Hi, the university labs we supply keep asking for a benchtop rotary evaporator for 1 L flasks, with a heated water bath and a powered lift. They strip ethanol, hexane and toluene all day, flask at most half full, with their own vacuum pump and chiller. We plan on 300 a year. It has to fit 750 mm of bench width and 900 mm of height with the lift at the top, and weigh under 22 kg dry. One 230 V, 10 A socket feeds everything.

It must take their glassware: NS 24/29 flasks, receivers with an S35/20 ball joint, and hose of 8 mm bore for coolant and vacuum. All glass sees full vacuum, and all of it comes off for washing and for the autoclave at 121 °C. They want to add solvent without breaking the vacuum. Flask speed 20 to 180 rpm, flask angle adjustable at least from 15 to 25 degrees below the level, and at least 0.12 m² of cooling surface. The lift needs 100 mm or more of travel in under 30 seconds, must take the flask clear of the bath, and must stay put if the power fails.

The bath should go from 20 to 60 °C within 15 minutes and reach 95 °C. It must make itself safe if it boils dry, and people want to carry it to the sink without moving the rest. Assume somebody leans on whatever sticks out at the front with 100 N. The outside gets wiped with 70% ethanol.

**Design reasoning**

**What goes up and down**

Either the bath moves or the glass does. A bath lift would carry about 4 L of water at up to 95 °C, and the bath would be tied to a mechanism although people want to take it to the sink. So the bath stands still on its own four feet, in a round recess of the base with 2 mm of play, and slides out to the right. Column, head, glass and control box rise together.

The drive must hold without power. A 12 mm ball screw with 4 mm lead has a lead angle of about 6 degrees and hardly any friction, so it would run down unless a brake or the motor held it. A rolled Tr12 x 2 screw has 3.3 degrees and locks itself in its bronze nut; the worm gear motor below it locks too. If all 18.6 kg of the machine and a litre of liquid hung on the nut, that is under 200 N, and 200 N x 5.5 mm x tan(3.3° + 8.8°) = 0.24 N m against the motor's 0.35. At 200 rpm the nut makes 400 mm a minute, so 120 mm takes 18 s.

Two hardened 16 mm rods guide a milled carriage with two ball bushes on each, 48 mm apart between centres. A 100 N push on the handle acts 303 mm ahead of the rods and 87 mm to their left: 100 x 303 / 48 / 2 = 316 N and 100 x 87 / 48 / 2 = 91 N, together 329 N per bush, against 774 N rated. The 445 N left carries 200 N of weight up to 445 x 96 / 200 = 214 mm off the rods. Condenser and receiver hang 288 mm off, 190 ahead and 216 to the left, but column, carriage and box weigh more and sit within about 50 mm, so the common centre of gravity lies well inside that. The rods are tied only to each other at the top, so they spring; their bending alone lets the handle sink about 2 mm under that push with the lift raised. I accept that.

The column is a 130 x 156 mm aluminium extrusion with 4 mm walls. It slides over a fixed post. The post ends at 200 mm and the raised column at 197 mm, so no gap opens onto the screw. Post top and tie plate are the hard stops, and adjustable bolts trip a limit switch just before each.

**A hole through the middle of the drive**

Vapour has to pass through the turning axis, so the motor sits beside it. Gears close to the flask would put the motor where hands work on the glass. At a comfortable 185.6 mm of offset, gears at 2:1 would be 124 and 247 mm across. A 3 mm pitch toothed belt with 48 and 24 teeth does it inside a 116 mm barrel. The motor's 420 rpm becomes 210 at the flask.

A stainless hub runs in two 6006 bearings, 47 mm between centres. Flask and contents, about 10 N at 245 mm beyond the front bearing, load the rear one with 52 N. A hollow glass shaft, 22 mm outside and 17 mm inside, is clamped in the hub by its flange, so vapour meets glass and not metal. A PTFE lip seal with a garter spring runs on its polished end.

The barrel is also the tilt axis. It lies in a cradle cut through the column, on nylon edging strips, and a side knob pulls a shoe against its inside. A screw in a notch stops it at 4 and 28 degrees. At 28 degrees and fully lowered, the turning clip passes the pot by about 5 mm, which sets that end. Disc springs keep some pressure on with the knob one turn loose. I estimate 7 N m of holding friction against 3 N m from the glass, still to be tested.

**Condenser upright**

A condenser in line with the flask would end 44 + 40 + 312 = 396 mm left of the pivot. With the bath's right edge at 362 mm that makes about 757 mm at the shallowest tilt, before any hose, and the condensate would run back toward the seal. Upright at 23 degrees, and leaning at most 19 degrees as the head tilts, it drains straight into the receiver.

Two coils of 8 mm tube on 28 and 15 mm radii, 19.5 turns each, are 5.29 m long: x π x 8 mm = 0.133 m². A slanted collar where the vapour arm enters the jacket and a disc on the feed tube shed condensate past the shaft. The feed stopcock, in an NS 19/26 joint, lets solvent in under vacuum through a PTFE tube that ends 70 mm inside the flask.

Outside air gives 0.1 x 40 / 2.5 = 1.6 MPa in the jacket and 0.1 x 62.5 / 4 = 1.6 MPa in the flask, against the 7 MPa or so usually allowed for borosilicate in tension. It also pulls the flask on with 0.1 x π x 12² = 45 N. A wire clip holds the flask when vented, and a screwed ejector frees a stuck taper.

**Hot water**

The pot is spun stainless steel with a PTFE coat. For 4.2 L, 20 to 60 °C takes 4.2 x 4186 x 40 / 1300 = 541 s with a 1300 W plate. A filled silicone pad fills the gap under the spun floor. A Pt100 stands in the water, and a 180 °C cut-out in series with the heater opens if the pot runs dry. Mica washers keep the pot's heat from the outer shell. An O-ring under the shell and drain holes in the plinth floor deal with spills.

**Making 300 a year**

Base, plinth and gear housing are sand cast in A356, with 2 degrees of draft on base and plinth, and milled on their seats. Column and post are extruded, with screw ports in the post. Barrel, hub, seal flange and PTFE parts are turned. Box, motor bracket and clamp forks are laser cut and bent, with holes kept off the bends. Pot, shell and rim are spun with rounded corners. Handle halves, motor cover and rear cap are moulded in ABS and the glass nuts in bakelite, so they have about 1 degree of draft, and handle and motor cover even walls of 2.4 mm. The glass is worked in the flame, annealed and ground at its joints; the coils go in before the dome is fused on. Motors, bearings, bushes, belt, controller, relay, 24 V supply, switches, heater and probe are bought.

**Assembly**

Feet, bearing, motor, screw, rods and post go on the base; then carriage, tie plate, column and handle. The head gets its hub and belt and is locked in the cradle while the barrel is still empty and a hand fits in. The motor follows, its pulley's open end sliding into the belt, then cover and cap. The wired control box goes on top, then shaft, seal, condenser and receiver go on the head. The bath is built separately and slides into its recess. Adapter and flask follow, and last the stopcock with its feed tube.

**Against the brief**

- Width: met, 647 mm at 23 degrees and 663 mm at the shallowest tilt, of 750, without hoses.
- Height: met, about 800 mm of 900, raised at the steepest tilt.
- Dry mass: met, 18.6 of 22 kg.
- Supply: met, 1400 W / 230 V = 6.1 A of 10.
- Joints and hoses: met, NS 24/29, S35/20, barbs with 10 mm crests.
- Vacuum: jacket and flask walls met by calculation; the other glass, the fused joints and leakage to be tested.
- Speed: top met at 210 rpm; steady running at 20 rpm to be tested.
- Angle: met, 4 to 28 degrees. With 4.2 L in the pot the lowered flask dips only about 15 mm at 15 degrees and misses the water below about 12, so the shallow end is for handling. Whether 15 mm heats enough at 15 degrees has to be worked out; if not, the pot must be filled higher for it.
- Cooling surface: met, 0.133 m² for 0.12.
- Lift: met, 120 mm between stops in 18 s, for 100 mm in 30. Raised, the flask clears the pot by 14 mm at the steepest tilt. Pulling it off past the feed tube takes 75 mm along its axis, which clears the pot only up to about 24 degrees; from steeper settings the head is tilted back first. It holds without power.
- Heating: 60 °C in 9 minutes before losses, and the rest of the 15 gives 359 s x 1300 W = 467 kJ for pot, plate and losses, so met with room; 95 °C to be tested.
- Boiling dry: cut-out fitted, trip to be tested. Resetting it means unplugging the bath and taking its floor off.
- Bath to the sink: met, after unscrewing two plugs.
- 100 N at the front: bushes met, and the handle's aluminium tang sees 100 x 198 / 261 = 76 MPa, met against a yield of about 240. The ABS bosses, with up to 100 x 186 / 28 = 664 N at the front tang screw, are still to be calculated. So is tipping, before its test: the push falls 56 mm outside the line of the feet, and the bath's rim sticks out further still, on feet of its own.
- Solvents: glass, PTFE and fluororubber suit the three named. Ketones would swell the flange O-ring.
- Adding solvent under vacuum: met, by the stopcock.
- Washing and autoclave: all glass comes off, but the flask-side nut needs a thin spanner on the hub. Borosilicate stands 121 °C, with the bakelite nuts off and the PTFE key loosened. The lip seal wants cleaning and grease weekly.
- Ethanol wiping: paint, ABS and the controller's acrylic window to be tested; if alcohol crazes the window, it needs a cover.

design.py (build123d, millimetres) builds the pieces and their assembly, and ends with product, the parts list, where each made piece names the folder of its shop programs. Part 1 of 3:

FILE: design.py
"""Benchtop rotary evaporator with a 1 L flask, motor lift and water bath."""
from math import atan2, cos, degrees, hypot, pi, radians, sin, sqrt, tan

from build123d import *


FIT = 0.01  # interference of the ball bearings in and on their seats

# Base and plinth
FOOT_H, DECK_Z, DECK_T, CAST_WALL, CAST_DRAFT = 10, 67, 6, 5, 2
FRONT_Y, FRONT_SLOPE = -215, 15
GLASS_Y = -92  # the plane of all glass axes
BATH_X, PLINTH_R, PLINTH_LEFT, PLINTH_RIGHT, BATH_GAP = 218, 112, 122, 321, 2
BASE_PLAN = [(-65, -5, 8), (41, -5, 8), (41, FRONT_Y - 9), (PLINTH_LEFT - BATH_GAP, FRONT_Y - 9), (PLINTH_LEFT - BATH_GAP, GLASS_Y, 8), (146, GLASS_Y), (146, 170, 12), (-65, 170, 40)]
PAD_Z, PAD_PLAN = 59, [(4, 8, 10), (126, 8, 10), (126, 149, 10), (4, 149, 10)]  # machined pad under the post
BASE_FEET, WING_FOOT = [(80, -202), (-26, 144), (135, 159)], (-56, 4)  # rear feet
FOOT_BOSS, FLOOR_T = [(8.5, FOOT_H), (10, DECK_Z)], 1.5  # the floor guards the heater's terminals
PLINTH_FEET, FLOOR_SCREW = [(-80, -110), (85, -110), (80, 89), (-62, 62)], (0, -110)  # the screw earths the floor and asks for a tool
BATH_OPENING, GLAND_XS, GLAND_Z = 80, (20, 50), 34  # way of the bath leads
SEAT_R, SEAT_GROOVE, SEAT_CORD = 66, (59, 63, 2.25), 3  # faced seat of the shell; its O-ring, squeezed 25%, keeps spills from the opening and the studs
DRAIN_D, DRAIN_CIRCLE = 3, 80  # holes in the floor, away from the terminals

# Column and lift
COLUMN_W, COLUMN_D, COLUMN_WALL, COLUMN_Z, COLUMN_TOP = 130, 156, 4, 122, 462
COLUMN_PLAN = [(0, 0), (79, 0), (COLUMN_W, 35), (COLUMN_W, COLUMN_D), (0, COLUMN_D)]
LIFT_DOWN, LIFT_UP = 45, 75  # the column comes within 10 of the deck, and moves only while the rocker is held
POST_INSET, POST_WALL, POST_TOP = 6.5, 3, 200
POST_PORTS = [(12.5, 20), (12.5, 138), (117.5, 50), (117.5, 138)]
GUIDE_X, ROD_YS, LEAD_Y, ROD_D, ROD_SINK = 102, (66, 130), 98, 16, 3
LEAD_D, LEAD_PITCH, LEAD_BLANK, LEAD_Z, LEAD_L, LEAD_THREAD, LEAD_PIN = 12, 2, 11, 77, 270, 160, 9  # Tr12 x 2 to ISO 2904, rolled on its pitch diameter; 3.3 degrees of lead lock it
CARRIAGE_X, CARRIAGE_Y, CARRIAGE_H, BUSH_D, BUSH_L = (78, COLUMN_W - COLUMN_WALL), (46, 150), 85, 28, 37  # two ball bushes on each rod
BUSH_SEAT = BUSH_D + 0.04  # room for retaining compound
CARRIAGE_Z = POST_TOP + LIFT_DOWN
ROD_TOP = CARRIAGE_Z + CARRIAGE_H + LIFT_UP
CARRIAGE_SCREWS = [(y, CARRIAGE_Z + z) for y in (51, 145) for z in (10, CARRIAGE_H - 10)]
LIFT_NUT_D, LIFT_NUT_SCREW = 18, 13
LIFT_NUT = [(17.5, -5), (17.5, 0), (LIFT_NUT_D / 2 - 0.15, 0), (LIFT_NUT_D / 2 - 0.15, 19.5), (LIFT_NUT_D / 2 - 0.65, 20)]
COUPLING = [(7.2, -5), (7.5 + FIT / 2, -4.5), (7.5 + FIT / 2, 0), (8.9, 0), (8.9, 1), (10, 2), (10, 26.5), (9.5, 27)]
COUPLING_SET = 4.8  # set screw on the flat of the motor shaft
WORM_SCREWS = [(x, y) for x in (-35, 13) for y in (-15, 15)]
STRIKER_X, STRIKER_H = 72.5, 10  # bolts that are set to trip the limit switches 0.4 before the hard stops
LIMIT_Y, LIMIT_T, LIMIT_PITCH, LIMIT_INSET = 138, 6.4, 9.5, STRIKER_H + 8
TIE_T, TIE_PLAN = 4, [(88, 56, 6), (114, 56, 6), (114, 144, 6), (65, 144, 4), (65, 131, 4), (88, 112, 6)]  # upper stop of the lift
DECK_CABLE, THRUST_BEARING = (40, 40), (15, 24, 5)  # a 6802 under the lift screw

# Handle: forward from the column, and height
HANDLE_X, HANDLE_W, PLASTIC_WALL = 15, 27, 2.4
MOUNT_T, MOUNT_W, MOUNT_Z, MOUNT_SCREWS, MOUNT_CABLE = 7, 32, (235, 294), (242, 287), 274
MOUNT_WALL, CABLE_HOLE = 5, 10  # the column's wall behind the mount, and the seat of a cable bush
TANG_L, TANG_T, TANG_H, TANG_Z = 54, 8, 14, 259
HANDLE_KNEE, HANDLE_TIP = (205, 345), (171, 398)
HANDLE_SIDE = [(-9, 246), (205, 250, 24), (*HANDLE_KNEE, 25), (*HANDLE_TIP, 6), (156, 386, 6), (157, 366, 8), (176, 338, 10), (176, 284, 6), (-9, 284)]
GRIP_SCREWS, TANG_SCREWS = [(167.5, 384), (191, 331), (191, 270)], [(19, TANG_Z), (47, TANG_Z)]
LIFT_ROCKER, PANEL_ROCKER = (30, 21), (19.2, 13)  # cut-outs

# Head: z runs along the glass toward the flask, y to the rear along the barrel
HEAD_Z, TILT, TILT_RANGE = 355, 23, (-19, 5)  # at the steep stop and fully lowered, nut and clip turn 5 clear of the pot
TILT_MID, TILT_HALF = TILT + sum(TILT_RANGE) / 2, (TILT_RANGE[1] - TILT_RANGE[0]) / 2
HOUSING_R, HOUSING_LEFT, HOUSING_RIGHT, COLLAR_Y, COVER_T = 55, -22, 44, 68, 4
BARREL_R, BARREL_BORE, BARREL_Y, BARREL_L = 58, 50, -GLASS_Y, 160
SPIGOT_R, SPIGOT_L, BELT_ROOM_R, BELT_ROOM_Z = BARREL_BORE - 0.15, 16, 44, (-7, 27)
BARREL_SCREW_Y, CRADLE_MOUTH = BARREL_Y + 9, (6, BARREL_R + 1.5)
LINER_T, LINER_LEG, LINER_ARC = 0.8, 3, (20, 65)  # four nylon strips on the edges of the cradle seat the barrel like a vee
CRADLE_R = BARREL_R + LINER_T + 0.1  # with room for the paint
BEARING_D, BEARING_W, BEARING_ZS, BEARING_LIP = 55, 13, (-20, 27), 48  # two 6006
COVER_SCREWS, FLANGE_CIRCLE = [(-40, 59), (40, 59)], 35.5  # flange screws
LOCK_Y, LOCK_SLOT, BARREL_CABLE_Y, SHOE_D, SHOE_L = 48, (36, 8.6), 205, 16, 50
LOCK_WASHER_T, DISCS, DISC_T, LOCK_STUD = 1.6, 5, 0.6, 115  # disc springs in series, flat when locked; one turn loose they still press with 270 N and the head stays put
STOP_NOTCH = (BARREL_R + 8.5, (BARREL_R + 6) * sin(radians(TILT_HALF)) + 5 * cos(radians(TILT_HALF)))  # its ends stop the head of an M6 screw in the barrel
BELT_PITCH, BELT_SPAN, HUB_TEETH, MOTOR_TEETH, PULLEY_Z = 3, 185.6, 48, 24, -7  # belt of 160 teeth
MOTOR_Z, BRACKET_T, BRACKET_SEAT, BRACKET_SCREWS, PILLAR_X, PILLAR_L = -10, 2, -54, (28, 70), 25, 120
MOTOR_WINDOW, MOTOR_FLAT = (60, 56), 86
KEYWAY, KEYWAY_Z = (16, 109), -53  # takes the tongues of the motor cover, by which a hand tilts the head
COWL_R, COWL_ROOT, COWL_END, GRILLE_R = 52, -28, -139, 31
REAR_CAP = [(0, 13.5), (4, 13.5), (47.3, 8, 26, 12), (47.8, -9), (49.6, -9), (50.3, -7), (50.32, -5), (49.8, -5), (49.8, 0), (50.38, 0), (50.46, 7.4, 0.6), (55.2, 6, 2), (55.5, 0), (BARREL_R, 0), (57.6, 7.8, 4), (50, 9.9), (4, 16, 27, 14.4), (0, 16)]
CAP_GROOVE = (50.6, 5, 8)  # radius, from and to
PRY_NOTCH = (10, 2)  # for a blade, on the underside of the cap
UNION_D, UNION_PITCH, UNION_LEFT, UNION_RIGHT, UNION_RING = 60, 2, -37.5, 48.5, 15.5
GLASS_FLANGE_R, GLASS_NECK_R, RECESS_R = 25.5, 20, 26
CUSHION_BORE, CUSHION_T = 26, 1.5  # one keeps the glass off the hub, one backs the rim of the lip seal
GASKET_BORE, GASKET_R, GASKET_T, GASKET_CORD = 28, 22, 1.5, 1.8  # the PTFE ring centres its O-ring and limits the squeeze to 17%
GASKET = [(GASKET_R, 0), (GASKET_R, GASKET_T), (16.6, GASKET_T), (16.6, 5)]
UNION_NUT = [(UNION_D / 2, 0), (37, 0), (36.5, 22, 2), (26.1, 22), (RECESS_R, 19.16), (UNION_D / 2, 15.16)]
HUB_OUT = [(14.5, -25), (15 + FIT / 2, -24), (15 + FIT / 2, 40), (18.5, 40), (18.5, 44.5), (34, 44.5), (34, 46.5), (28.6, 46.5), (28.6, 50.5), (UNION_D / 2, 50.5), (UNION_D / 2, 56.5), (28.5, 58)]
HUB_BORE, HUB_FLOOR, CIRCLIP_GROOVE = 22.25, 48, (14.3, -21.6, -20)  # the bore centres the ground glass shaft; groove to DIN 471
HUB_RELIEF = (14.99, BEARING_ZS[0] + BEARING_W, BEARING_ZS[1])  # the journal is eased between the bearing seats
HUB_FLATS = 65  # a thin spanner holds the hub by its rim while the union nut is turned
SEAL_FLANGE_OUT = [(28.5, -46), (UNION_D / 2, -44.5), (UNION_D / 2, -36), (28.6, -36), (28.6, -32), (40.5, -32), (41, -31.5), (41, -26), (27.45, -26), (27.45, -20.3)]
SEAL_FLOOR, SEAL_T = -41, 1.5
SEAL_FLANGE_IN = [(RECESS_R, -46), (RECESS_R, SEAL_FLOOR), (17, SEAL_FLOOR), (17, -32.5), (12, -32.5), (12, -28), (23, -28), (23, -20.3)]  # a dam guards the bearing
WEEP_D, WEEP_Z = 2.5, -34  # lets out below what gets past the lip
LIP_R, LIP_L, LIP_SPRING = 11.8, 8, 2.4  # a garter spring and the outside air press the PTFE lip on the polished shaft
LIP_OUT = [(GLASS_FLANGE_R, 0), (GLASS_FLANGE_R, SEAL_T), (12.6, SEAL_T), (12.6, 3), (LIP_R, 3), (LIP_R, LIP_L - 1), (12.4, LIP_L - 1), (12.4, LIP_L)]
LIP_IN = [(11.3, 0), (10.9, 4), (10.9, LIP_L - 0.6), (11.2, LIP_L)]
SPACER_R, SPACER_L = (15.1, 18.5), 11.7
EJECTOR_Z, EJECTOR_D, EJECTOR_PITCH = 111, 28, 4
EJECTOR = [(EJECTOR_D / 2, 0), (20.2, 0), (19.8, 20, 1.5), (17.1, 20), (17, 24), (EJECTOR_D / 2, 24)]
CLIP_WIRE, CLIP_PIVOT, CLIP_NOSE, CLIP_HALF, CLIP_PIN, CLIP_RS = 1.5, (18.5, 116), (-15.25, 146.7), 22.5, 10, (2.5, 10)
CLIP_L = hypot(CLIP_NOSE[0] - CLIP_PIVOT[0], CLIP_NOSE[1] - CLIP_PIVOT[1])
CLIP_OPEN = 73


def on(radius, angle, z=0):
    """The point of a circle about (0, z), so many degrees above its equator."""
    return radius * cos(radians(angle)), z + radius * sin(radians(angle))


# Glass: outer and inner profiles of (r, z); (r, z, R) is a rounded corner, (r, z, rm, zm) an arc through (rm, zm)
SHAFT_Z = HUB_FLOOR + CUSHION_T
VAPOUR_SHAFT = ([(10.2, -98), (11, -94), (11, SHAFT_Z, 1.5), (GLASS_FLANGE_R, SHAFT_Z), (GLASS_FLANGE_R, SHAFT_Z + 4)], [(8.5, -99), (8.5, SHAFT_Z + 5)])  # the tip leads into the lip
FLASK_Z, FLASK_R, FLASK_MID = 141, 62.5, 137.5
NS24, NS19 = [(12, 0), (10.55, 29)], [(8.1, -26), (9.4, 0)]  # ground joints NS 24/29 and NS 19/26, 1:10
ADAPTER = ([(GLASS_FLANGE_R, 55), (GLASS_FLANGE_R, 60), (GLASS_NECK_R, 60, 2.5), (GLASS_NECK_R, 94, 8), (12, 102, 3), (12, 106), (EJECTOR_D / 2, 108), (EJECTOR_D / 2, 135), (12, 138), *[(r, FLASK_Z + z) for r, z in NS24]],
           [(17, 54), (17, 92.5, 6), (8.5, 101, 5), (8.5, FLASK_Z + 30)])
FLASK = ([(14.5, 0), (14.5, 5, 17, 2.5), (13.2, 30, 6), on(FLASK_R, -28, FLASK_MID), (0, FLASK_MID + FLASK_R, FLASK_R, FLASK_MID)],
         [(12.05, -1), (10.45, 31, 4), on(FLASK_R - 2, -28, FLASK_MID), (0, FLASK_MID + FLASK_R - 2, FLASK_R - 2, FLASK_MID)])
BALL_R, CUP_R, BALL_Z, RECEIVER_R, RECEIVER_MID = 17.46, 20.5, -94, 65.5, -116  # spherical joint S35/20
RECEIVER = ([(0, RECEIVER_MID - RECEIVER_R), (*on(RECEIVER_R, 68, RECEIVER_MID), RECEIVER_R, RECEIVER_MID), (13, -47, 8), (12, -18), on(CUP_R, -52), (*on(CUP_R, -6), *on(CUP_R, -30))],
            [(0, RECEIVER_MID - RECEIVER_R + 2), (*on(RECEIVER_R - 2, 68, RECEIVER_MID), RECEIVER_R - 2, RECEIVER_MID), (11, -48, 10), on(BALL_R, -56), (BALL_R, 0, *on(BALL_R, -30))])
CONDENSER_AT, JACKET_R, JACKET_WALL, JACKET_TOP = -124, 40, 2.5, 272  # the dome is fused on once the coils are in
JACKET_BORE = JACKET_R - JACKET_WALL
JACKET = ([on(BALL_R, -50, BALL_Z), (sqrt(BALL_R**2 - 16), BALL_Z + 4, BALL_R, BALL_Z), (12, BALL_Z + 4, 1.5), (12, -60, 30), (JACKET_R, 2, 40), (JACKET_R, JACKET_TOP)],
          [(10, BALL_Z - 15), (10, -59, 32), (JACKET_BORE, 2.5, 38), (JACKET_BORE, JACKET_TOP + 1)])
DOME = ([(JACKET_R, 0), (JACKET_R, 31, 26), (12, 40, 30), (0, 40)], [(JACKET_BORE, -1), (JACKET_BORE, 29.2, 23.5), (11.6, 37.5, 27.5), (0, 37.5)])
COLLAR_AT, COLLAR_SLANT = 14, 35  # the vapour arm runs on inside as an overhanging collar, which sheds the condensate past shaft and seal
VAPOUR_ARM = ([(GLASS_NECK_R, -1), (GLASS_NECK_R, 75, 2.5), (GLASS_FLANGE_R, 75), (GLASS_FLANGE_R, 80)], [(17, -2), (17, 81)])
FEED_ANGLE, FEED_MOUTH, KEY_AT = 27, 104, 32
FEED_ARM = ([(16, -78), (16, -52, 10), (11, -33, 10), (11, -28)], [(13.5, -79), (13.5, -52.3, 8), (8, -32.5, 10), (8, -27)])
FEED_SOCKET = ([(11, -28), (11.7, -4), (11.7, 0, 13.7, -2)], [(7.95, -29), (9.45, 1)])  # NS 19/26
FEED_BARB = [(3.5, -92), (3.85, -88), (3.5, -87)]  # keeps the feed tube on
FEED_TUBE_D, FEED_TUBE_FROM, FEED_REACH = 8, -82, 70  # the tube ends in the belly of the flask
DRIP_NOSE_AT, DRIP_NOSE = -77, [(2.5, 2.2), (1.5, 7.6, 1.2), (0, 7.6)]  # short enough to pass its socket
DRIP_DISC = (14, 2)  # on the feed tube before the mouth of the shaft
STOPCOCK = ([*FEED_BARB, (3.5, -36, 3), *NS19, (9.6, 12, 4), (4.6, 17, 2), (4, 44), (4, 51)], [(2, -93), (2, -35.5, 3), (6, -25, 3), (7.6, 11, 3), (2.5, 16, 2), (2.5, 52)])
KEY_TAPER = [(5.05, -17), (6.75, 17)]
KEY_BARREL = ([(8, -17), (9.3, 13), (9.3, 17, 11.3, 15)], [(5, -18), (6.8, 18)])
KEY = [(2.3, -32), (3, -31.3), (3, -14.5), (5.175, -14.5), KEY_TAPER[1], (6.75, 30.5), (6.25, 31)]  # the nut can draw it in 2.5 further
KEY_BORE, KEY_BAR_Z, KEY_BAR_D, KEY_BAR_HOLE, KEY_BAR_L = 3, 24, 5, 4.91, 43
KEY_BAR = [(2, 0), (KEY_BAR_D / 2, 1), (KEY_BAR_D / 2, KEY_BAR_L - 1), (2, KEY_BAR_L)]
KEY_NUT = [(7, 0), (7, 7.5), (6.5, 8)]
COIL_RS, COIL_D, COIL_WALL, COIL_PITCH, COIL_TURNS, COIL_Z = (28, 15), 8, 1, 11, 19.5, 34
COIL_TOP = COIL_Z + COIL_TURNS * COIL_PITCH
RETURN_D, RETURN_ZS, OUTLET_STUB = 11, (25, COIL_TOP + 6), 9  # the stub passes through the inner coil
VACUUM_Z, PORT_END, SPOUT_R, SPOUT_L, ELBOW, ELBOW_ROOT, CUFF = 259, 45, 12, 24, (9, 65), (7, 5), 2
INLET_TURN, OUTLET_TURN, TAIL_END = 35, -18, JACKET_BORE - 1  # the coils are finished with their tails, which are then ring-sealed to the wall from outside
PORT = ([(8, TAIL_END), (8, 41), (ELBOW_ROOT[0], PORT_END)], [(3, TAIL_END - 0.1), (3, 38.5), (5.5, 41, 2), (ELBOW_ROOT[1], PORT_END), (ELBOW_ROOT[1], PORT_END + 1)])

# Ball joint clamp, about its pivot
FORK_T, FORK_GAP, TAIL_GAP, FORK_REACH, FORK_SLOT, FORK_HALVES, JAW_OPEN = 2, 9.5, 12.5, 42, 28, (12.5, 10), 24.4
WHEEL_X, WHEEL_TRAVEL = -19, 9
CLAMP_WHEEL = [(6.5, 0), (6.5, 4.5), (6, 5), (4, 5), (4, 14.5), (3.5, 15)]
SPRING_WIRE, SPRING_R, SPRING_PITCH, SPRING_SPREAD, SPRING_LEG = 1.8, 5, 2, 30, 14.8  # shuts the forks with 8 N until the wheel locks them
SPRING_ANGLE = 6 * 360 + 180 - 2 * SPRING_SPREAD

# Control box
BOX_Y, CHASSIS_T, HOOD_T, BEND_R = (-8, 168), 1.5, 1, 1.5
BOX_HALF = [(64, COLUMN_TOP), (68, 471), (61, 588)]  # the hood's outside: half width and height
BOX_FLOOR = COLUMN_TOP + CHASSIS_T
CONTROLLER_AT, ROCKER_XS, KNOB_X, CONTROLS_Z = (40, 545), (24, 58), 99, 488
CONTROLLER_L, DIAL_TAB, CLINCH_HOLES = 84, 7.8, {3: 4.2, 4: 5.4}
BOX_SCREW_Z, BOX_SCREW_YS, HOOD_SCREW = 452, ((24, 132), (56, 132)), (152, 571)
FLANGE_INSET = COLUMN_WALL + 0.3  # the painted flanges slip into the column
INLET_AT, INLET_CUT, SOCKETS = (64, 545), (27.5, 32), {20: (28, 552), 12: (28, 518)}  # rear panel
INLET_PINS = [(-7, 3), (0, 7), (7, 3)]  # IEC 60320 C14: live, earth, neutral
VENT_AT, GROMMET_AT, EARTH_AT = (64, 490), (68, 100), (74, 145)
RELAY_AT, RELAY_PITCH, SUPPLY_AT, SUPPLY_PITCH = (32, 112), 47.6, (104, 88), 77  # the relay lies on paste on the aluminium floor; the supply stands on the threads in its side
BOARD_AT, BOARD, BOARD_HOLES, BOARD_LIFT = (48, 50), (70, 52, 1.6), (62, 44), 8
BOARD_TERMINALS, BOARD_POT = [(x + s * 2.5, 20) for x in (-16, 0, 16) for s in (-1, 1)], [(15 + s * 2.5, -21) for s in (-1, 0, 1)]

# Bath: inner faces of the spun pieces
SPUN_T = 1
BATH_SHELL = [(BATH_OPENING / 2, DECK_Z + SPUN_T), (96, DECK_Z + SPUN_T, 3), (101, 80, 15), (128.5, 108, 55), (131, 220.3)]
BATH_RIM = [(126, 221), (133, 221, 2), (143, 212, 2), (143, 208)]
HEATER_R, HEATER_BORE, HEATER_T, STUD_CIRCLE, STUD_FOOT, EARTH_STUD, CUTOUT_Y = 65, 30, 10, 52, 7, (-26, 0), -27
HEAT_PAD_T, HEAT_PAD_GAP, MICA_T, THIN_NUT = 0.5, 0.4, 2, 2.5  # the pad, of alumina-filled silicone, 3 W/m K, takes up the spun floor's waves; mica keeps the heat from the shell
HEATER_Z = DECK_Z + SPUN_T + MICA_T + THIN_NUT
POT_Z = HEATER_Z + HEATER_T + HEAT_PAD_GAP
PROBE_HOLE, PROBE_L = 8.2, 25  # the probe stands in the water, 12 clear of the lowest flask
POT = [(PROBE_HOLE / 2, POT_Z + SPUN_T), (116.5, POT_Z + SPUN_T, 50), (117.5, 210, 4), (122.5, 214, 3), (122.5, 223, 3), (130, 223)]


def arcs(points):
    """The profile with each rounded corner worked out as an arc."""
    out = []
    for i, p in enumerate(points):
        if len(p) != 3:
            out.append(p)
            continue
        corner = Vector(p[:2])
        a, b = [(Vector(q[:2]) - corner).normalized() for q in (points[i - 1], points[(i + 1) % len(points)])]
        half = radians(a.get_angle(b)) / 2
        start, end = corner + a * p[2] / tan(half), corner + b * p[2] / tan(half)
        mid = corner + (a + b).normalized() * p[2] * (1 / sin(half) - 1)
        out += [(start.X, start.Y), (end.X, end.Y, mid.X, mid.Y)]
    return out


def path(points, close=False):
    points = arcs(points)
    pairs = zip(points, points[1:] + [points[0][:2]] * close)
    return Wire([Edge.make_three_point_arc(a[:2], b[2:], b[:2]) if len(b) == 4 else Edge.make_line(a[:2], b) for a, b in pairs if hypot(a[0] - b[0], a[1] - b[1]) > 1e-6])


def outline(points):
    face = Face(path(points, close=True))
    return face if face.normal_at().Z > 0 else -face


def strip(points, thickness, side):
    """The section of a sheet that lies on one side of a profile."""
    return Face(path(points).offset_2d(thickness, side=side, closed=True))


def turned(section):
    with BuildPart() as body:
        with BuildSketch(Plane.XZ):
            add(section if isinstance(section, Face) else outline(section))
        revolve(axis=Axis.Z)
    return body.part


def solid(points):
    """A profile turned about z and filled to the axis."""
    return turned([(0, points[0][1]), *points, (0, points[-1][1])])


def bored(points, d):
    return turned([(d / 2, points[0][1]), *points, (d / 2, points[-1][1])])


def ring(bore, d, z0, z1):
    return bored([(d / 2, z0), (d / 2, z1)], bore)


def block(xs, ys, zs):
    return Solid.make_box(xs[1] - xs[0], ys[1] - ys[0], zs[1] - zs[0], Plane((xs[0], ys[0], zs[0])))


def slab(length, width, z0, z1):
    return block((-length / 2, length / 2), (-width / 2, width / 2), (z0, z1))


def facing(at, way):
    return Location(Plane(at, z_dir=way))


def drilled(places, d, depth, tap=0, tap_depth=0, sink=0):
    """Drills the piece in hand along -z of each place; a thread is drawn at its major diameter."""
    mouth = [(tap / 2, 0), (tap / 2, -tap_depth), (d / 2, -tap_depth)] if tap else [(sink / 2, 0), (d / 2, (d - sink) / 2)] if sink else [(d / 2, 0)]
    drill = solid([*mouth, (d / 2, -depth), (0, -depth - 0.3 * d)])
    add([place * drill for place in places], mode=Mode.SUBTRACT)


def bend_up(plane, width, height, t):
    """Bends a flange on the sheet in hand, with a relief at each end. The plane lies on its outer corner: x into the sheet, y up the flange."""
    reach = max(BEND_R, t) + t
    add(plane * block((-9, reach), (0, t), (-width / 2, width / 2)), mode=Mode.SUBTRACT)
    add([plane * block((-9, reach + 1), (0, t), (z, z + 2)) for z in (-width / 2 - 2, width / 2)], mode=Mode.SUBTRACT)
    extrude(plane * strip([(reach, 0), (0, 0, reach), (0, height)], t, Side.RIGHT), width / 2, both=True)


def pipe(d, z0, z1, wall=1.5):
    return [(d / 2, z0), (d / 2, z1)], [(d / 2 - wall, z0 - 0.1), (d / 2 - wall, z1 + 0.1)]


def blind_pipe(d, length, wall=1.5):
    """A glass tube that is closed round about z = 0."""
    return tuple([(0, -r), (r, 0, *on(r, -45)), (r, z)] for r, z in ((d / 2, length), (d / 2 - wall, length + 0.1)))


def closed_pipe(d, z0, z1, wall=1.5):
    """A glass tube that is closed round about both ends."""
    return tuple([(0, z0 - r), (r, z0, *on(r, -45, z0)), (r, z1), (0, z1 + r, *on(r, 45, z1))] for r in (d / 2, d / 2 - wall))


def barb(d):
    """Hose barb with three crests of d + 1: 10 mm for hose of 8 mm bore."""
    crests = [p for z in (SPOUT_L - 16, SPOUT_L - 11, SPOUT_L - 6) for p in ((d / 2, z), (d / 2 + 0.5, z + 1))]
    return [(d / 2, 0), *crests, (d / 2 - 0.3, SPOUT_L)], pipe(d, 0, SPOUT_L)[1]


def spout(d, angle):
    """A tube that leaves along z, bends toward x and ends in a barb."""
    pivot = Axis((SPOUT_R, 0, 0), (0, 1, 0))
    with BuildPart() as tube:
        with BuildSketch():
            Circle(d / 2)
            Circle(d / 2 - 1.5, mode=Mode.SUBTRACT)
        revolve(axis=pivot, revolution_arc=angle)
        add(blown((Location(), barb(d))).rotate(pivot, angle))
    return tube.part


def blown(*tubes):
    """Glass of several (place, profiles) that open into each other."""
    with BuildPart() as glass:
        for place, (outer, _) in tubes:
            add(place * solid(outer))
        for place, (_, inner) in tubes:
            add(place * solid(inner), mode=Mode.SUBTRACT)
    return glass.part


def wound(radius, pitch, turns, d, bore=0):
    """Right-handed coil about z that starts on +x, in half turns."""
    def part(turn):
        across = Plane.XZ.shift_origin((radius, 0, 0))
        section = Face(Wire.make_circle(d / 2, across), [Wire.make_circle(bore / 2, across)] if bore else [])
        return Solid.sweep(section, Wire([Edge.make_helix(pitch, pitch * turn, radius)]), is_frenet=True)
    half, count = part(0.5), int(turns * 2)
    parts = [half] * count + ([part(turns - count / 2)] if turns > count / 2 else [])
    first, *rest = [Pos(0, 0, k * pitch / 2) * Rot(0, 0, 180 * k) * p for k, p in enumerate(parts)]
    return first.fuse(*rest, glue=True, tol=1e-3)


# Frames
HERE, FLIP = Location(), Rot(180, 0, 0)
HEAD = Pos(0, GLASS_Y, HEAD_Z) * Rot(0, 90 + TILT, 0)
MOTOR = HEAD * Pos(0, BELT_SPAN)
BATH = Pos(BATH_X, GLASS_Y)
LEAD = Pos(GUIDE_X, LEAD_Y)
HANDLE = Location(Plane((HANDLE_X, 0, 0), x_dir=(0, -1, 0), z_dir=(-1, 0, 0)))
SLANT = (Vector(HANDLE_TIP) - Vector(HANDLE_KNEE)).normalized()
THUMB = Location(Plane(Vector(HANDLE_KNEE) + SLANT * 25, x_dir=SLANT, z_dir=(SLANT.Y, -SLANT.X, 0)))
CONDENSER = Pos((HEAD * Pos(0, 0, CONDENSER_AT)).position)
FEED = Rot(0, FEED_ANGLE - 90, 0) * Pos(0, 0, FEED_MOUTH)
KEY_PLACE, NOSE = Pos(0, 0, KEY_AT) * Rot(0, 90, 0), Pos(0, 0, DRIP_NOSE_AT) * Rot(0, -90, 0)
FEED_SPOUT = (Pos(0, 0, STOPCOCK[0][-1][1]) * Rot(0, 0, 180), 8, 80)
BALL = CONDENSER * Pos(0, 0, BALL_Z)
CLAMP = BALL * Pos(-FORK_REACH, 0, 4 - FORK_GAP)
REARWARD = Location(Plane((0, 0, 0), x_dir=(0, 0, -1), z_dir=(0, 1, 0)))
VAPOUR = Rot(0, 90 + TILT, 0)
PORTS = WATER_IN, WATER_OUT, VACUUM = [Pos(0, 0, z) * Rot(0, 0, a) * REARWARD for z, a in ((COIL_Z, INLET_TURN), (COIL_Z - 4, OUTLET_TURN), (VACUUM_Z, 0))]
# Coolant forks into both coils and comes back down the middle
KNEE = COIL_RS[1] / sin(radians(INLET_TURN))
FORK_TUBES = [(Pos(-COIL_RS[1], 0, COIL_Z) * REARWARD, pipe(9, 0, KNEE * cos(radians(INLET_TURN)))), (WATER_IN * Pos(0, 0, KNEE), blind_pipe(9.4, TAIL_END - KNEE)),
              (facing((-COIL_RS[1], 6, COIL_Z), (-1, 0, 0)), pipe(7.5, 0, COIL_RS[0] - COIL_RS[1], 1.2)), (Pos(-COIL_RS[0], 9, COIL_Z) * Rot(90, 0, 0), blind_pipe(9, 9))]
ELBOWS = [CONDENSER * port * Pos(0, 0, PORT_END + CUFF) for port in PORTS]
HEADER = Vector(COIL_RS[0], COIL_RS[0] / 2)
RETURN_TUBES = [(HERE, closed_pipe(RETURN_D, *RETURN_ZS)), (WATER_OUT, pipe(9, 0, OUTLET_STUB)), (facing(HEADER + (0, 0, COIL_TOP), -HEADER), blind_pipe(9.5, HEADER.length, 1.3)),
                *[(Pos(r, 0, COIL_TOP) * REARWARD, pipe(COIL_D, 0, r / 2, COIL_WALL)) for r in COIL_RS]]
BARREL_SCREWS = [Pos(0, BARREL_SCREW_Y) * Rot(0, a, 0) * Pos(0, 0, BARREL_R) for a in (60, 180, 300)]
BARREL_CABLE, STOP_SCREW = [Pos(0, y) * Rot(0, -TILT_MID, 0) * Pos(0, 0, BARREL_R) for y in (BARREL_CABLE_Y, BARREL_Y + COLUMN_D - COLUMN_WALL / 2)]
FLANGE_SCREWS = [on(FLANGE_CIRCLE, a) for a in (90, 210, 330)]
WEEP = facing((SEAL_FLANGE_OUT[3][0], 0, WEEP_Z), (1, 0, 0))
CLIP_HOLES = [facing((CLIP_PIVOT[0], s * (CLIP_PIN - 0.5), CLIP_PIVOT[1] - EJECTOR_Z), (0, s, 0)) for s in (-1, 1)]
STUDS = [on(STUD_CIRCLE, a) for a in range(30, 360, 60)]
GLANDS = [Pos(x, PLINTH_R, FOOT_H) * Rot(CAST_DRAFT - 90, 0, 0) * Pos(0, FOOT_H - GLAND_Z) for x in GLAND_XS]
LIMITS = [Location(Plane((CARRIAGE_X[0], LIMIT_Y, CARRIAGE_Z + z), x_dir=(0, way, 0), z_dir=(-1, 0, 0))) for z, way in ((LIMIT_INSET, 1), (CARRIAGE_H - LIMIT_INSET, -1))]
LIMIT_SCREWS = [place * Pos(s * LIMIT_PITCH / 2, 0) for place in LIMITS for s in (-1, 1)]
COLUMN_SCREWS = [facing((COLUMN_W, y, z), (1, 0, 0)) for y, z in CARRIAGE_SCREWS]
BOX_SCREWS = [facing((x, y, BOX_SCREW_Z), (way, 0, 0)) for x, way, ys in zip((0, COLUMN_W), (-1, 1), BOX_SCREW_YS) for y in ys]
HOOD_LEAN = (BOX_HALF[1][0] - BOX_HALF[2][0]) / (BOX_HALF[2][1] - BOX_HALF[1][1])
HOOD_SCREWS = [Location(Plane((COLUMN_W / 2 + s * (BOX_HALF[2][0] + HOOD_LEAN * (BOX_HALF[2][1] - HOOD_SCREW[1])), *HOOD_SCREW), x_dir=(0, 1, 0), z_dir=(s, 0, HOOD_LEAN))) for s in (-1, 1)]
HOOD_LINE = [(COLUMN_W / 2 + s * x, z) for s in (-1, 1) for x, z in BOX_HALF[::-s]]
BOARD_POSTS = [(BOARD_AT[0] + i * BOARD_HOLES[0] / 2, BOARD_AT[1] + j * BOARD_HOLES[1] / 2) for i in (-1, 1) for j in (-1, 1)]
RELAY_SCREWS = [(RELAY_AT[0], RELAY_AT[1] + s * RELAY_PITCH / 2) for s in (-1, 1)]
SUPPLY_SCREWS = [(SUPPLY_AT[0], SUPPLY_AT[1] + s * SUPPLY_PITCH / 2) for s in (-1, 1)]


def front(x, z):
    return Pos(x, BOX_Y[0], z) * Rot(90, 0, 0)


def rear(x, z):
    return Pos(x, BOX_Y[1], z) * Rot(90, 180, 0)


def deck(plan, wall, front_y):
    """The drafted body of base or plinth with its sloping front; with a wall, the room under it."""
    with BuildPart() as body:
        with BuildSketch(Plane.XY.offset(FOOT_H)):
            add(outline(plan))
            if wall:
                offset(amount=-wall)
        extrude(amount=DECK_Z - FOOT_H - (DECK_T if wall else 0), taper=CAST_DRAFT)
        split(bisect_by=Plane((0, front_y, FOOT_H), z_dir=(0, *on(1, -FRONT_SLOPE))).offset(wall))
    return body.part


def foot_bosses(places):
    return [Pos(x, y) * solid(FOOT_BOSS) for x, y in places]


def base_body(wall=0):
    with BuildPart() as body:
        add(deck(BASE_PLAN, wall, FRONT_Y))
        recess = PLINTH_R + BATH_GAP + wall
        add(BATH * solid([(recess, FOOT_H), (recess + 1, DECK_Z)]), mode=Mode.SUBTRACT)
        fillet(body.edges().group_by(Axis.Z)[-1], 3 if wall else 1.5)
    return body.part


def base_casting():
    with BuildPart() as base:
        add(base_body())
        with BuildPart(mode=Mode.SUBTRACT):
            add(base_body(CAST_WALL))
            add(foot_bosses([*BASE_FEET, WING_FOOT]), mode=Mode.SUBTRACT)
            extrude(Pos(0, 0, PAD_Z) * outline(PAD_PLAN), DECK_T, mode=Mode.SUBTRACT)
    return base.part


def make_base():
    with BuildPart() as base:
        add(base_casting())
        drilled([Pos(x, y, FOOT_H) * FLIP for x, y in BASE_FEET], 5, 18, 6, 14)
        drilled([Pos(*WING_FOOT, FOOT_H) * FLIP], 3.3, 15, 4, 12)
        with Locations((0, 0, DECK_Z)):
            with Locations(*POST_PORTS):
                Hole(2.75, 9)
            with Locations(DECK_CABLE):
                Hole(CABLE_HOLE / 2, 9)
            with Locations(*[(GUIDE_X, y) for y in ROD_YS]):
                CounterBoreHole(4.5, ROD_D / 2, ROD_SINK, 9)
            with Locations(LEAD):
                CounterBoreHole(10, (THRUST_BEARING[1] - FIT) / 2, THRUST_BEARING[2], 9)
                with Locations(*WORM_SCREWS):
                    Hole(2.25, 9)
    return base.part


def plinth_body(wall=0):
    left, right, near = PLINTH_LEFT - BATH_X, PLINTH_RIGHT - BATH_X, FRONT_Y - GLASS_Y - 9
    plan = [(left, near), (right, near), (right, PLINTH_R, 12), (0, PLINTH_R), (*on(PLINTH_R, 205), -PLINTH_R, 0), (left, on(PLINTH_R, 205)[1] - (left - on(PLINTH_R, 205)[0]) / tan(radians(25)), 8)]
    with BuildPart() as body:
        add(deck(plan, wall, FRONT_Y - GLASS_Y))
        fillet(body.edges().group_by(Axis.Z)[-1], 3 if wall else 1.5)
    return body.part


def plinth_casting():
    with BuildPart() as plinth:
        add(plinth_body())
        with BuildPart(mode=Mode.SUBTRACT):
            add(plinth_body(CAST_WALL))
            add(foot_bosses([*PLINTH_FEET, FLOOR_SCREW]), mode=Mode.SUBTRACT)
    return plinth.part


def make_plinth():
    with BuildPart() as plinth:
        add(plinth_casting())
        split(bisect_by=Plane.XY.offset(FOOT_H + FLOOR_T))
        drilled([Pos(x, y, FOOT_H + FLOOR_T) * FLIP for x, y in PLINTH_FEET], 5, 18, 6, 14)
        drilled([Pos(*FLOOR_SCREW, FOOT_H + FLOOR_T) * FLIP], 3.3, 13, 4, 10)
        Hole(BATH_OPENING / 2)
        add(ring(2 * SEAT_GROOVE[0], 2 * SEAT_GROOVE[1], DECK_Z - SEAT_GROOVE[2], DECK_Z), mode=Mode.SUBTRACT)
        drilled([Pos(x, y, DECK_Z) for x, y in STUDS], 6, 8)
        drilled(GLANDS, 12, 7)
    return plinth.part


def make_plinth_floor():
    rim = plinth_body().faces().sort_by(Axis.Z)[0]
    with BuildPart() as floor:
        with BuildSketch():
            add(Pos(0, 0, -FOOT_H) * -rim)
            offset(amount=-1)
            with Locations(*PLINTH_FEET):
                Circle(3.3, mode=Mode.SUBTRACT)
            with Locations(FLOOR_SCREW):
                Circle(2.25, mode=Mode.SUBTRACT)
            with PolarLocations(DRAIN_CIRCLE, 4):
                Circle(DRAIN_D / 2, mode=Mode.SUBTRACT)
        extrude(amount=FLOOR_T)
    return floor.part


def tube_section(inset, wall):
    with BuildSketch() as section:
        for amount, mode in ((inset, Mode.ADD), (inset + wall, Mode.SUBTRACT)):
            with BuildSketch(mode=mode) as side:
                add(outline(COLUMN_PLAN))
                if amount:
                    offset(amount=-amount)
                fillet(side.vertices(), 1.5)
    return section.sketch


def post_section():
    with BuildSketch() as section:
        add(tube_section(POST_INSET, POST_WALL))
        with Locations((STRIKER_X, LIMIT_Y + 7)):
            Rectangle(POST_WALL, 6)  # web to the port of the lower striker
        for x, y in [*POST_PORTS, (STRIKER_X, LIMIT_Y)]:
            with Locations((x, y)):
                Circle(5)
                Circle(2.1, mode=Mode.SUBTRACT)
            with Locations((x + (3 if x < COLUMN_W / 2 else -3), y)):
                Rectangle(6, 2, mode=Mode.SUBTRACT)
    return section.sketch


def make_post():
    with BuildPart() as post:
        extrude(post_section(), POST_TOP - DECK_Z)
        with Locations(*POST_PORTS, (STRIKER_X, LIMIT_Y, POST_TOP - DECK_Z)):
            Hole(2.5, 15)
    return post.part


def make_guide_rod():
    length = ROD_TOP - DECK_Z + ROD_SINK
    with BuildPart() as rod:
        add(solid([(ROD_D / 2, 0), (ROD_D / 2, length)]))
        drilled([FLIP, Pos(0, 0, length)], 6.8, 24, 8, 19)
    return rod.part


def make_tie_plate():
    with BuildPart() as plate:
        extrude(outline(TIE_PLAN), TIE_T)
        with Locations(*[(GUIDE_X, y) for y in ROD_YS]):
            Hole(4.5)
        with Locations((STRIKER_X, LIMIT_Y)):
            Hole(2.5)
    return plate.part


def make_lift_screw():
    with BuildPart() as screw:
        add(solid([(LEAD_BLANK / 2, 0), (LEAD_BLANK / 2, LEAD_L - LEAD_THREAD), (LEAD_D / 2, LEAD_L - LEAD_THREAD), (LEAD_D / 2, LEAD_L)]))
        with Locations(Plane.XZ.shift_origin((0, 0, LEAD_PIN))):
            Hole(1.5)
    return screw.part


def make_coupling():
    with BuildPart() as coupling:
        add(bored(COUPLING, 8))
        add(solid([(LEAD_BLANK / 2 + 0.05, LEAD_Z - DECK_Z), (LEAD_BLANK / 2 + 0.05, 28)]), mode=Mode.SUBTRACT)
        with Locations(Plane.XZ.shift_origin((0, 0, LEAD_Z - DECK_Z + LEAD_PIN))):
            Hole(1.5)
        drilled([facing((10, 0, COUPLING_SET), (1, 0, 0))], 4, 8)
    return coupling.part


def make_lift_nut():
    with BuildPart() as nut:
        add(bored(LIFT_NUT, LEAD_D))
        with GridLocations(2 * LIFT_NUT_SCREW, 0, 2, 1):
            Hole(2.25)
    return nut.part


def make_carriage():
    with BuildPart() as carriage:
        add(block(CARRIAGE_X, CARRIAGE_Y, (CARRIAGE_Z, CARRIAGE_Z + CARRIAGE_H)))
        with Locations(*[(GUIDE_X, y, CARRIAGE_Z) for y in ROD_YS]):
            Hole(BUSH_SEAT / 2)
        with Locations((GUIDE_X, LEAD_Y, CARRIAGE_Z)):
            Hole(LIFT_NUT_D / 2)
        drilled([LEAD * Pos(s * LIFT_NUT_SCREW, 0, CARRIAGE_Z) * FLIP for s in (-1, 1)], 3.3, 13, 4, 10)
        drilled([place * Pos(0, 0, -COLUMN_WALL) for place in COLUMN_SCREWS], 3.3, 16, 4, 13.5)
        drilled(LIMIT_SCREWS, 1.6, 8.5, 2, 7)
    return carriage.part


def column_section():
    with BuildSketch() as section:
        add(tube_section(0, COLUMN_WALL))
        with Locations((HANDLE_X, MOUNT_WALL - 1)):
            RectangleRounded(14, 2, 0.8)
    return section.sketch


def make_column():
    with BuildPart() as column:
        extrude(Pos(0, 0, COLUMN_Z) * column_section(), COLUMN_TOP - COLUMN_Z)
        with BuildSketch(Plane.XZ):  # cradle of the barrel
            with Locations((0, HEAD_Z)):
                Circle(CRADLE_R)
                Rectangle(2 * CRADLE_MOUTH[0], 2 * CRADLE_MOUTH[1])
        extrude(amount=-COLUMN_D, mode=Mode.SUBTRACT)
        with BuildSketch(Plane.XZ.offset(-COLUMN_D)):
            with Locations((0, HEAD_Z)):
                RectangleRounded(2 * STOP_NOTCH[0], 2 * STOP_NOTCH[1], 3.5)
        extrude(amount=COLUMN_WALL, mode=Mode.SUBTRACT)
        drilled(COLUMN_SCREWS, 4.5, 5, sink=9)
        drilled(BOX_SCREWS, 3.4, 5)
        drilled([facing((COLUMN_W, LOCK_Y, HEAD_Z), (1, 0, 0))], 8.2, 5)
        drilled([facing((HANDLE_X, 0, z), (0, -1, 0)) for z in MOUNT_SCREWS], 5, 6)
        drilled([facing((HANDLE_X, 0, MOUNT_CABLE), (0, -1, 0))], CABLE_HOLE + 1, 6)
    return column.part


def make_handle_mount():
    with BuildPart() as mount:
        add(block((0, MOUNT_T), MOUNT_Z, (-MOUNT_W / 2, MOUNT_W / 2)))
        add(block((MOUNT_T, TANG_L), (TANG_Z - TANG_H / 2, TANG_Z + TANG_H / 2), (-TANG_T / 2, TANG_T / 2)))
        with Locations(*TANG_SCREWS):
            Hole(1.55)
        drilled([facing((MOUNT_T, z, 0), (1, 0, 0)) for z in MOUNT_SCREWS], 5.5, 8, sink=11.2)
        drilled([facing((MOUNT_T, MOUNT_CABLE, 0), (1, 0, 0))], CABLE_HOLE, 8)
    return mount.part


def handle_body(wall=0):
    """The left half's outside; with a wall, its room."""
    with BuildPart() as body:
        with BuildSketch():
            add(outline(HANDLE_SIDE))
            if wall:
                offset(amount=-wall)
        extrude(amount=HANDLE_W / 2 - wall, taper=1)
        fillet(body.edges().group_by(Axis.Z)[-1].filter_by_position(Axis.X, 0, 300), 3.2 - wall)
        if not wall:
            extrude(outline([(0, MOUNT_Z[0] + 1), (MOUNT_T + 4, MOUNT_Z[0] + 1), (MOUNT_T + 4, MOUNT_Z[1] - 1), (0, MOUNT_Z[1] - 1)]), MOUNT_W / 2, taper=1)
            split(bisect_by=Plane((MOUNT_T, 0, 0), z_dir=(1, 0, -0.01)))
    return body.part


def screw_wells():
    return [Pos(*at, HANDLE_W / 2) * solid([(3, -3), (3.1, 0)]) for at in GRIP_SCREWS + TANG_SCREWS]


def handle_half(hole, depth):
    with BuildPart() as half:
        add(handle_body())
        add(handle_body(PLASTIC_WALL), mode=Mode.SUBTRACT)
        with BuildSketch(Plane.XY.offset(HANDLE_W / 2 - 2)):  # ribs brace the bosses on the tang
            with Locations(*[(x, 265.5) for x, _ in TANG_SCREWS]):
                Rectangle(1.5, 34.4)
            with Locations((TANG_L - 14, TANG_Z)):
                Rectangle(60, 1.5)
        extrude(amount=(TANG_T - HANDLE_W) / 2 + 2, taper=1)
        for places, z in ((GRIP_SCREWS, 0), (TANG_SCREWS, TANG_T / 2)):
            with Locations(*places):
                add(solid([(3.1, z), (3.3, HANDLE_W / 2 - 1)]))
                add(solid([(hole / 2 + 0.01 * depth, 0), (hole / 2, depth)]), mode=Mode.SUBTRACT)
        with BuildSketch(Plane(THUMB)):
            add(outline([(s * (LIFT_ROCKER[0] / 2 + 0.15 * (1 - abs(k))), s * k * LIFT_ROCKER[1] / 2) for s in (-1, 1) for k in (-1, 0, 1)]))
        extrude(amount=4, both=True, mode=Mode.SUBTRACT)
    return half.part


def make_handle_left():
    with BuildPart() as half:
        add(handle_half(3.2, HANDLE_W / 2 - 3))
        with Locations(*[(*at, HANDLE_W / 2) for at in GRIP_SCREWS + TANG_SCREWS]):
            add(bored([(4.6, -5), (4.7, -1)], 5))
        add(screw_wells(), mode=Mode.SUBTRACT)
    return half.part


def make_handle_right():
    return handle_half(2.2, HANDLE_W / 2 - 1.4).mirror(Plane.XY)


def along_barrel(points):
    return Rot(-90, 0, 0) * solid(points)


def housing_body(stock=0):
    with BuildPart() as body:
        spigot = [(BARREL_R, BARREL_Y + stock), (SPIGOT_R + stock, BARREL_Y + 2 * stock), (SPIGOT_R + stock, BARREL_Y + SPIGOT_L + stock), (0, BARREL_Y + SPIGOT_L + 5 * stock)]
        add(along_barrel([(0, -HOUSING_R), (HOUSING_R, 0, *on(HOUSING_R, -45)), (HOUSING_R, COLLAR_Y), (BARREL_R, COLLAR_Y + 1.5), *spigot]))
        with BuildSketch(Plane.YZ):
            for z, way in ((HOUSING_LEFT, -1), (HOUSING_RIGHT, 1)):
                add(outline([(-60, z + way * stock), (COLLAR_Y - 2 * stock, z + way * stock), (COLLAR_Y - stock / 2, way * 60), (-60, way * 60)]))
        extrude(amount=60, both=True, mode=Mode.SUBTRACT)
    return body.part


def belt_room(end):
    with BuildPart() as room:
        add(along_barrel([(0, -BELT_ROOM_R), (BELT_ROOM_R, 0, *on(BELT_ROOM_R, -45)), (BELT_ROOM_R, end)]))
        with BuildSketch(Plane.YZ):
            for z, way in zip(BELT_ROOM_Z, (-1, 1)):
                add(outline([(-60, z), (COLLAR_Y + 9, z, 8), (COLLAR_Y + 11, way * 60), (-60, way * 60)]))
        extrude(amount=60, both=True, mode=Mode.SUBTRACT)
    return room.part

def make_gear_housing():
    with BuildPart() as housing:
        add(housing_body())
        add(belt_room(BARREL_Y + 30), mode=Mode.SUBTRACT)
        with Locations(Pos(0, 0, HOUSING_LEFT) * FLIP):
            CounterBoreHole(BEARING_LIP / 2, (BEARING_D - FIT) / 2, BEARING_ZS[1] + BEARING_W - HOUSING_LEFT)
        drilled([Pos(x, y, HOUSING_LEFT) * FLIP for x, y in COVER_SCREWS + FLANGE_SCREWS], 3.3, 12, 4, 9.5)
        drilled(BARREL_SCREWS, 4, 16)
    return housing.part


def make_housing_cover():
    r = sqrt(HOUSING_R**2 - HOUSING_LEFT**2) - 1
    with BuildPart() as cover:
        extrude(outline([(-r, 0), (r, 0, 0, -r), (r, COLLAR_Y - 0.5, 2), (-r, COLLAR_Y - 0.5, 2)]), COVER_T)
        Hole(BEARING_D / 2 + 0.25)
        with Locations(*COVER_SCREWS, *FLANGE_SCREWS):
            Hole(2.25)
    return cover.part


def make_barrel():
    end = BARREL_Y + BARREL_L
    with BuildPart() as barrel:
        add(Rot(-90, 0, 0) * ring(2 * BARREL_BORE, 2 * BARREL_R, BARREL_Y, end))
        add(along_barrel([(CAP_GROOVE[0], end - CAP_GROOVE[2]), (CAP_GROOVE[0], end - CAP_GROOVE[1])]), mode=Mode.SUBTRACT)
        add(Pos(0, BELT_SPAN) * slab(60, MOTOR_FLAT, -60, BRACKET_SEAT), mode=Mode.SUBTRACT)
        with BuildSketch():
            with Locations((0, BELT_SPAN)):
                RectangleRounded(*MOTOR_WINDOW, 4.5)
                with GridLocations(*BRACKET_SCREWS, 2, 2):
                    Circle(2)
        extrude(amount=-60, mode=Mode.SUBTRACT)
        with BuildSketch(Plane.XY.offset(KEYWAY_Z)):
            with Locations((0, BELT_SPAN)):
                RectangleRounded(*KEYWAY, 3.5)
        extrude(amount=-6, mode=Mode.SUBTRACT)
        with BuildSketch(Plane.XY.rotated((0, -TILT_MID, 0))):
            with Locations((0, BARREL_Y + LOCK_Y)):
                SlotOverall(*LOCK_SLOT)
        extrude(amount=60, mode=Mode.SUBTRACT)
        drilled([BARREL_CABLE], CABLE_HOLE, 10)
        drilled([STOP_SCREW], 6, 10)
        drilled(BARREL_SCREWS, 4.5, 10, sink=9)
    return barrel.part


def make_lock_shoe():
    with BuildPart() as shoe:
        Cylinder(SHOE_D / 2, SHOE_L, rotation=(90, 0, 0))
        Hole(4)
    return shoe.part


def make_motor_bracket():
    top, leg, foot, outer = MOTOR_Z + BRACKET_T, 25.5, 42, BEND_R + BRACKET_T
    half = [(leg, top, outer), (leg, BRACKET_SEAT, BEND_R), (foot, BRACKET_SEAT)]
    with BuildPart() as bracket:
        extrude(Plane.YZ * strip([(-p[0], *p[1:]) for p in half[::-1]] + half, BRACKET_T, Side.RIGHT), 29, both=True)
        with BuildSketch(Plane.XZ):
            add(outline([(29, MOTOR_Z - 10), (20, BRACKET_SEAT + 12), (20, -60), (29, -60)]))
            mirror(about=Plane.YZ)
        extrude(amount=foot, both=True, mode=Mode.SUBTRACT)
        with BuildSketch():
            Circle(12.65)
            with PolarLocations(16, 4, 45):
                Circle(2.15)
            with GridLocations(2 * PILLAR_X, 0, 2, 1):
                Circle(1.6)
            with GridLocations(*BRACKET_SCREWS, 2, 2):
                SlotOverall(7, 4.5, rotation=90)  # slots tighten the belt
        extrude(amount=-60, mode=Mode.SUBTRACT)
    return bracket.part


def cowl_body():
    with BuildPart() as body:
        add(solid([(GRILLE_R, COWL_END - 0.6), (GRILLE_R + 0.3, COWL_END), (COWL_R - 2.5, COWL_END, 3.5), (COWL_R, COWL_ROOT)]))
        with GridLocations(2 * PILLAR_X, 0, 2, 1):
            add(solid([(3.35, COWL_END - 0.6), (1.7, COWL_END + 1.05)]), mode=Mode.SUBTRACT)
    return body.part


def make_motor_cover():
    inner = COWL_END + PLASTIC_WALL
    with BuildPart() as cover:
        add(cowl_body())
        add(solid([(COWL_R - 2.5 - PLASTIC_WALL, inner, 1.2), (COWL_R - PLASTIC_WALL, COWL_ROOT)]), mode=Mode.SUBTRACT)
        with BuildSketch(Plane.XZ):  # saddle, with a tongue at each crown
            Circle(BARREL_R + 0.2)
            with Locations((0, KEYWAY_Z - 0.3)):
                Rectangle(KEYWAY[0] - 0.3, 8, align=(Align.CENTER, Align.MAX), mode=Mode.SUBTRACT)
        extrude(amount=60, both=True, mode=Mode.SUBTRACT)
        with BuildSketch(Plane.XY.offset(inner)):
            with GridLocations(4.6, 39, 12, 2):
                Rectangle(2.2, 30)
            Circle(GRILLE_R - 2, mode=Mode.INTERSECT)
        extrude(amount=-4, mode=Mode.SUBTRACT)
        with GridLocations(2 * PILLAR_X, 0, 2, 1):
            add(solid([(3.6, inner), (3.4, MOTOR_Z - PILLAR_L)]))
            add(solid([(1.7, COWL_END), (1.7, MOTOR_Z - PILLAR_L)]), mode=Mode.SUBTRACT)
    return cover.part


def make_rear_cap(profile=REAR_CAP):
    with BuildPart() as cap:
        add(turned(profile))
        with BuildSketch():
            with Locations((BARREL_R - 1, 0)):
                Rectangle(6, PRY_NOTCH[0])
        extrude(amount=PRY_NOTCH[1], taper=5, mode=Mode.SUBTRACT)
    return cap.part


def make_hub():
    with BuildPart() as hub:
        add(bored(HUB_OUT, HUB_BORE))
        add(solid([(RECESS_R, HUB_FLOOR), (RECESS_R, 60)]), mode=Mode.SUBTRACT)
        add([ring(2 * r, 32, z0, z1) for r, z0, z1 in (CIRCLIP_GROOVE, HUB_RELIEF)], mode=Mode.SUBTRACT)
        add(slab(80, HUB_FLATS, -30, 60), mode=Mode.INTERSECT)
    return hub.part


def make_hub_spacer():
    return ring(2 * SPACER_R[0], 2 * SPACER_R[1], 0, SPACER_L)


def make_seal_flange():
    with BuildPart() as flange:
        add(turned(SEAL_FLANGE_OUT + SEAL_FLANGE_IN[::-1]))
        drilled([Pos(x, y, -32) * FLIP for x, y in FLANGE_SCREWS], 4.5, 7, sink=9)
        drilled([WEEP], WEEP_D, 13)
    return flange.part


def make_lip_seal():
    return turned(LIP_OUT + LIP_IN[::-1])


def ribbed(section, radius, count, rib, height):
    with BuildPart() as nut:
        add(turned(section))
        with BuildSketch():
            with PolarLocations(radius - rib[0] / 2, count):
                RectangleRounded(*rib, 1.2)
        extrude(amount=height, taper=1)
    return nut.part


def make_union_nut():
    return ribbed(UNION_NUT, 39.5, 10, (6, 13), 18)


def make_ejector_nut():
    with BuildPart() as nut:
        add(ribbed(EJECTOR, 21, 8, (4, 7), 18))
        extrude(outline([(14.5, -15, 1), (23.5, -15, 3), (23.5, 15, 3), (14.5, 15, 1)]), 10, taper=1)  # lug of the clip
        add([place * ring(0, CLIP_WIRE + 0.2, 0, 8) for place in CLIP_HOLES], mode=Mode.SUBTRACT)
    return nut.part


def make_flask_clip():
    half = [(0, CLIP_PIN), (0, CLIP_HALF, CLIP_RS[0]), (CLIP_L, CLIP_HALF, CLIP_RS[1])]
    with BuildPart() as clip:
        with BuildSketch(Plane.XZ.offset(-CLIP_PIN)):
            Circle(CLIP_WIRE / 2)
        sweep(path=path(half + [(p[0], -p[1], *p[2:]) for p in half[::-1]]))
    return clip.part


def make_gasket():
    return bored(GASKET, GASKET_BORE)


def make_cushion():
    return ring(CUSHION_BORE, 2 * GLASS_FLANGE_R, 0, CUSHION_T)


def make_vapour_shaft():
    return blown((HERE, VAPOUR_SHAFT))


def make_adapter():
    return blown((HERE, ADAPTER))


def make_flask():
    return blown((HERE, FLASK))


def make_receiver():
    return blown((HERE, RECEIVER))
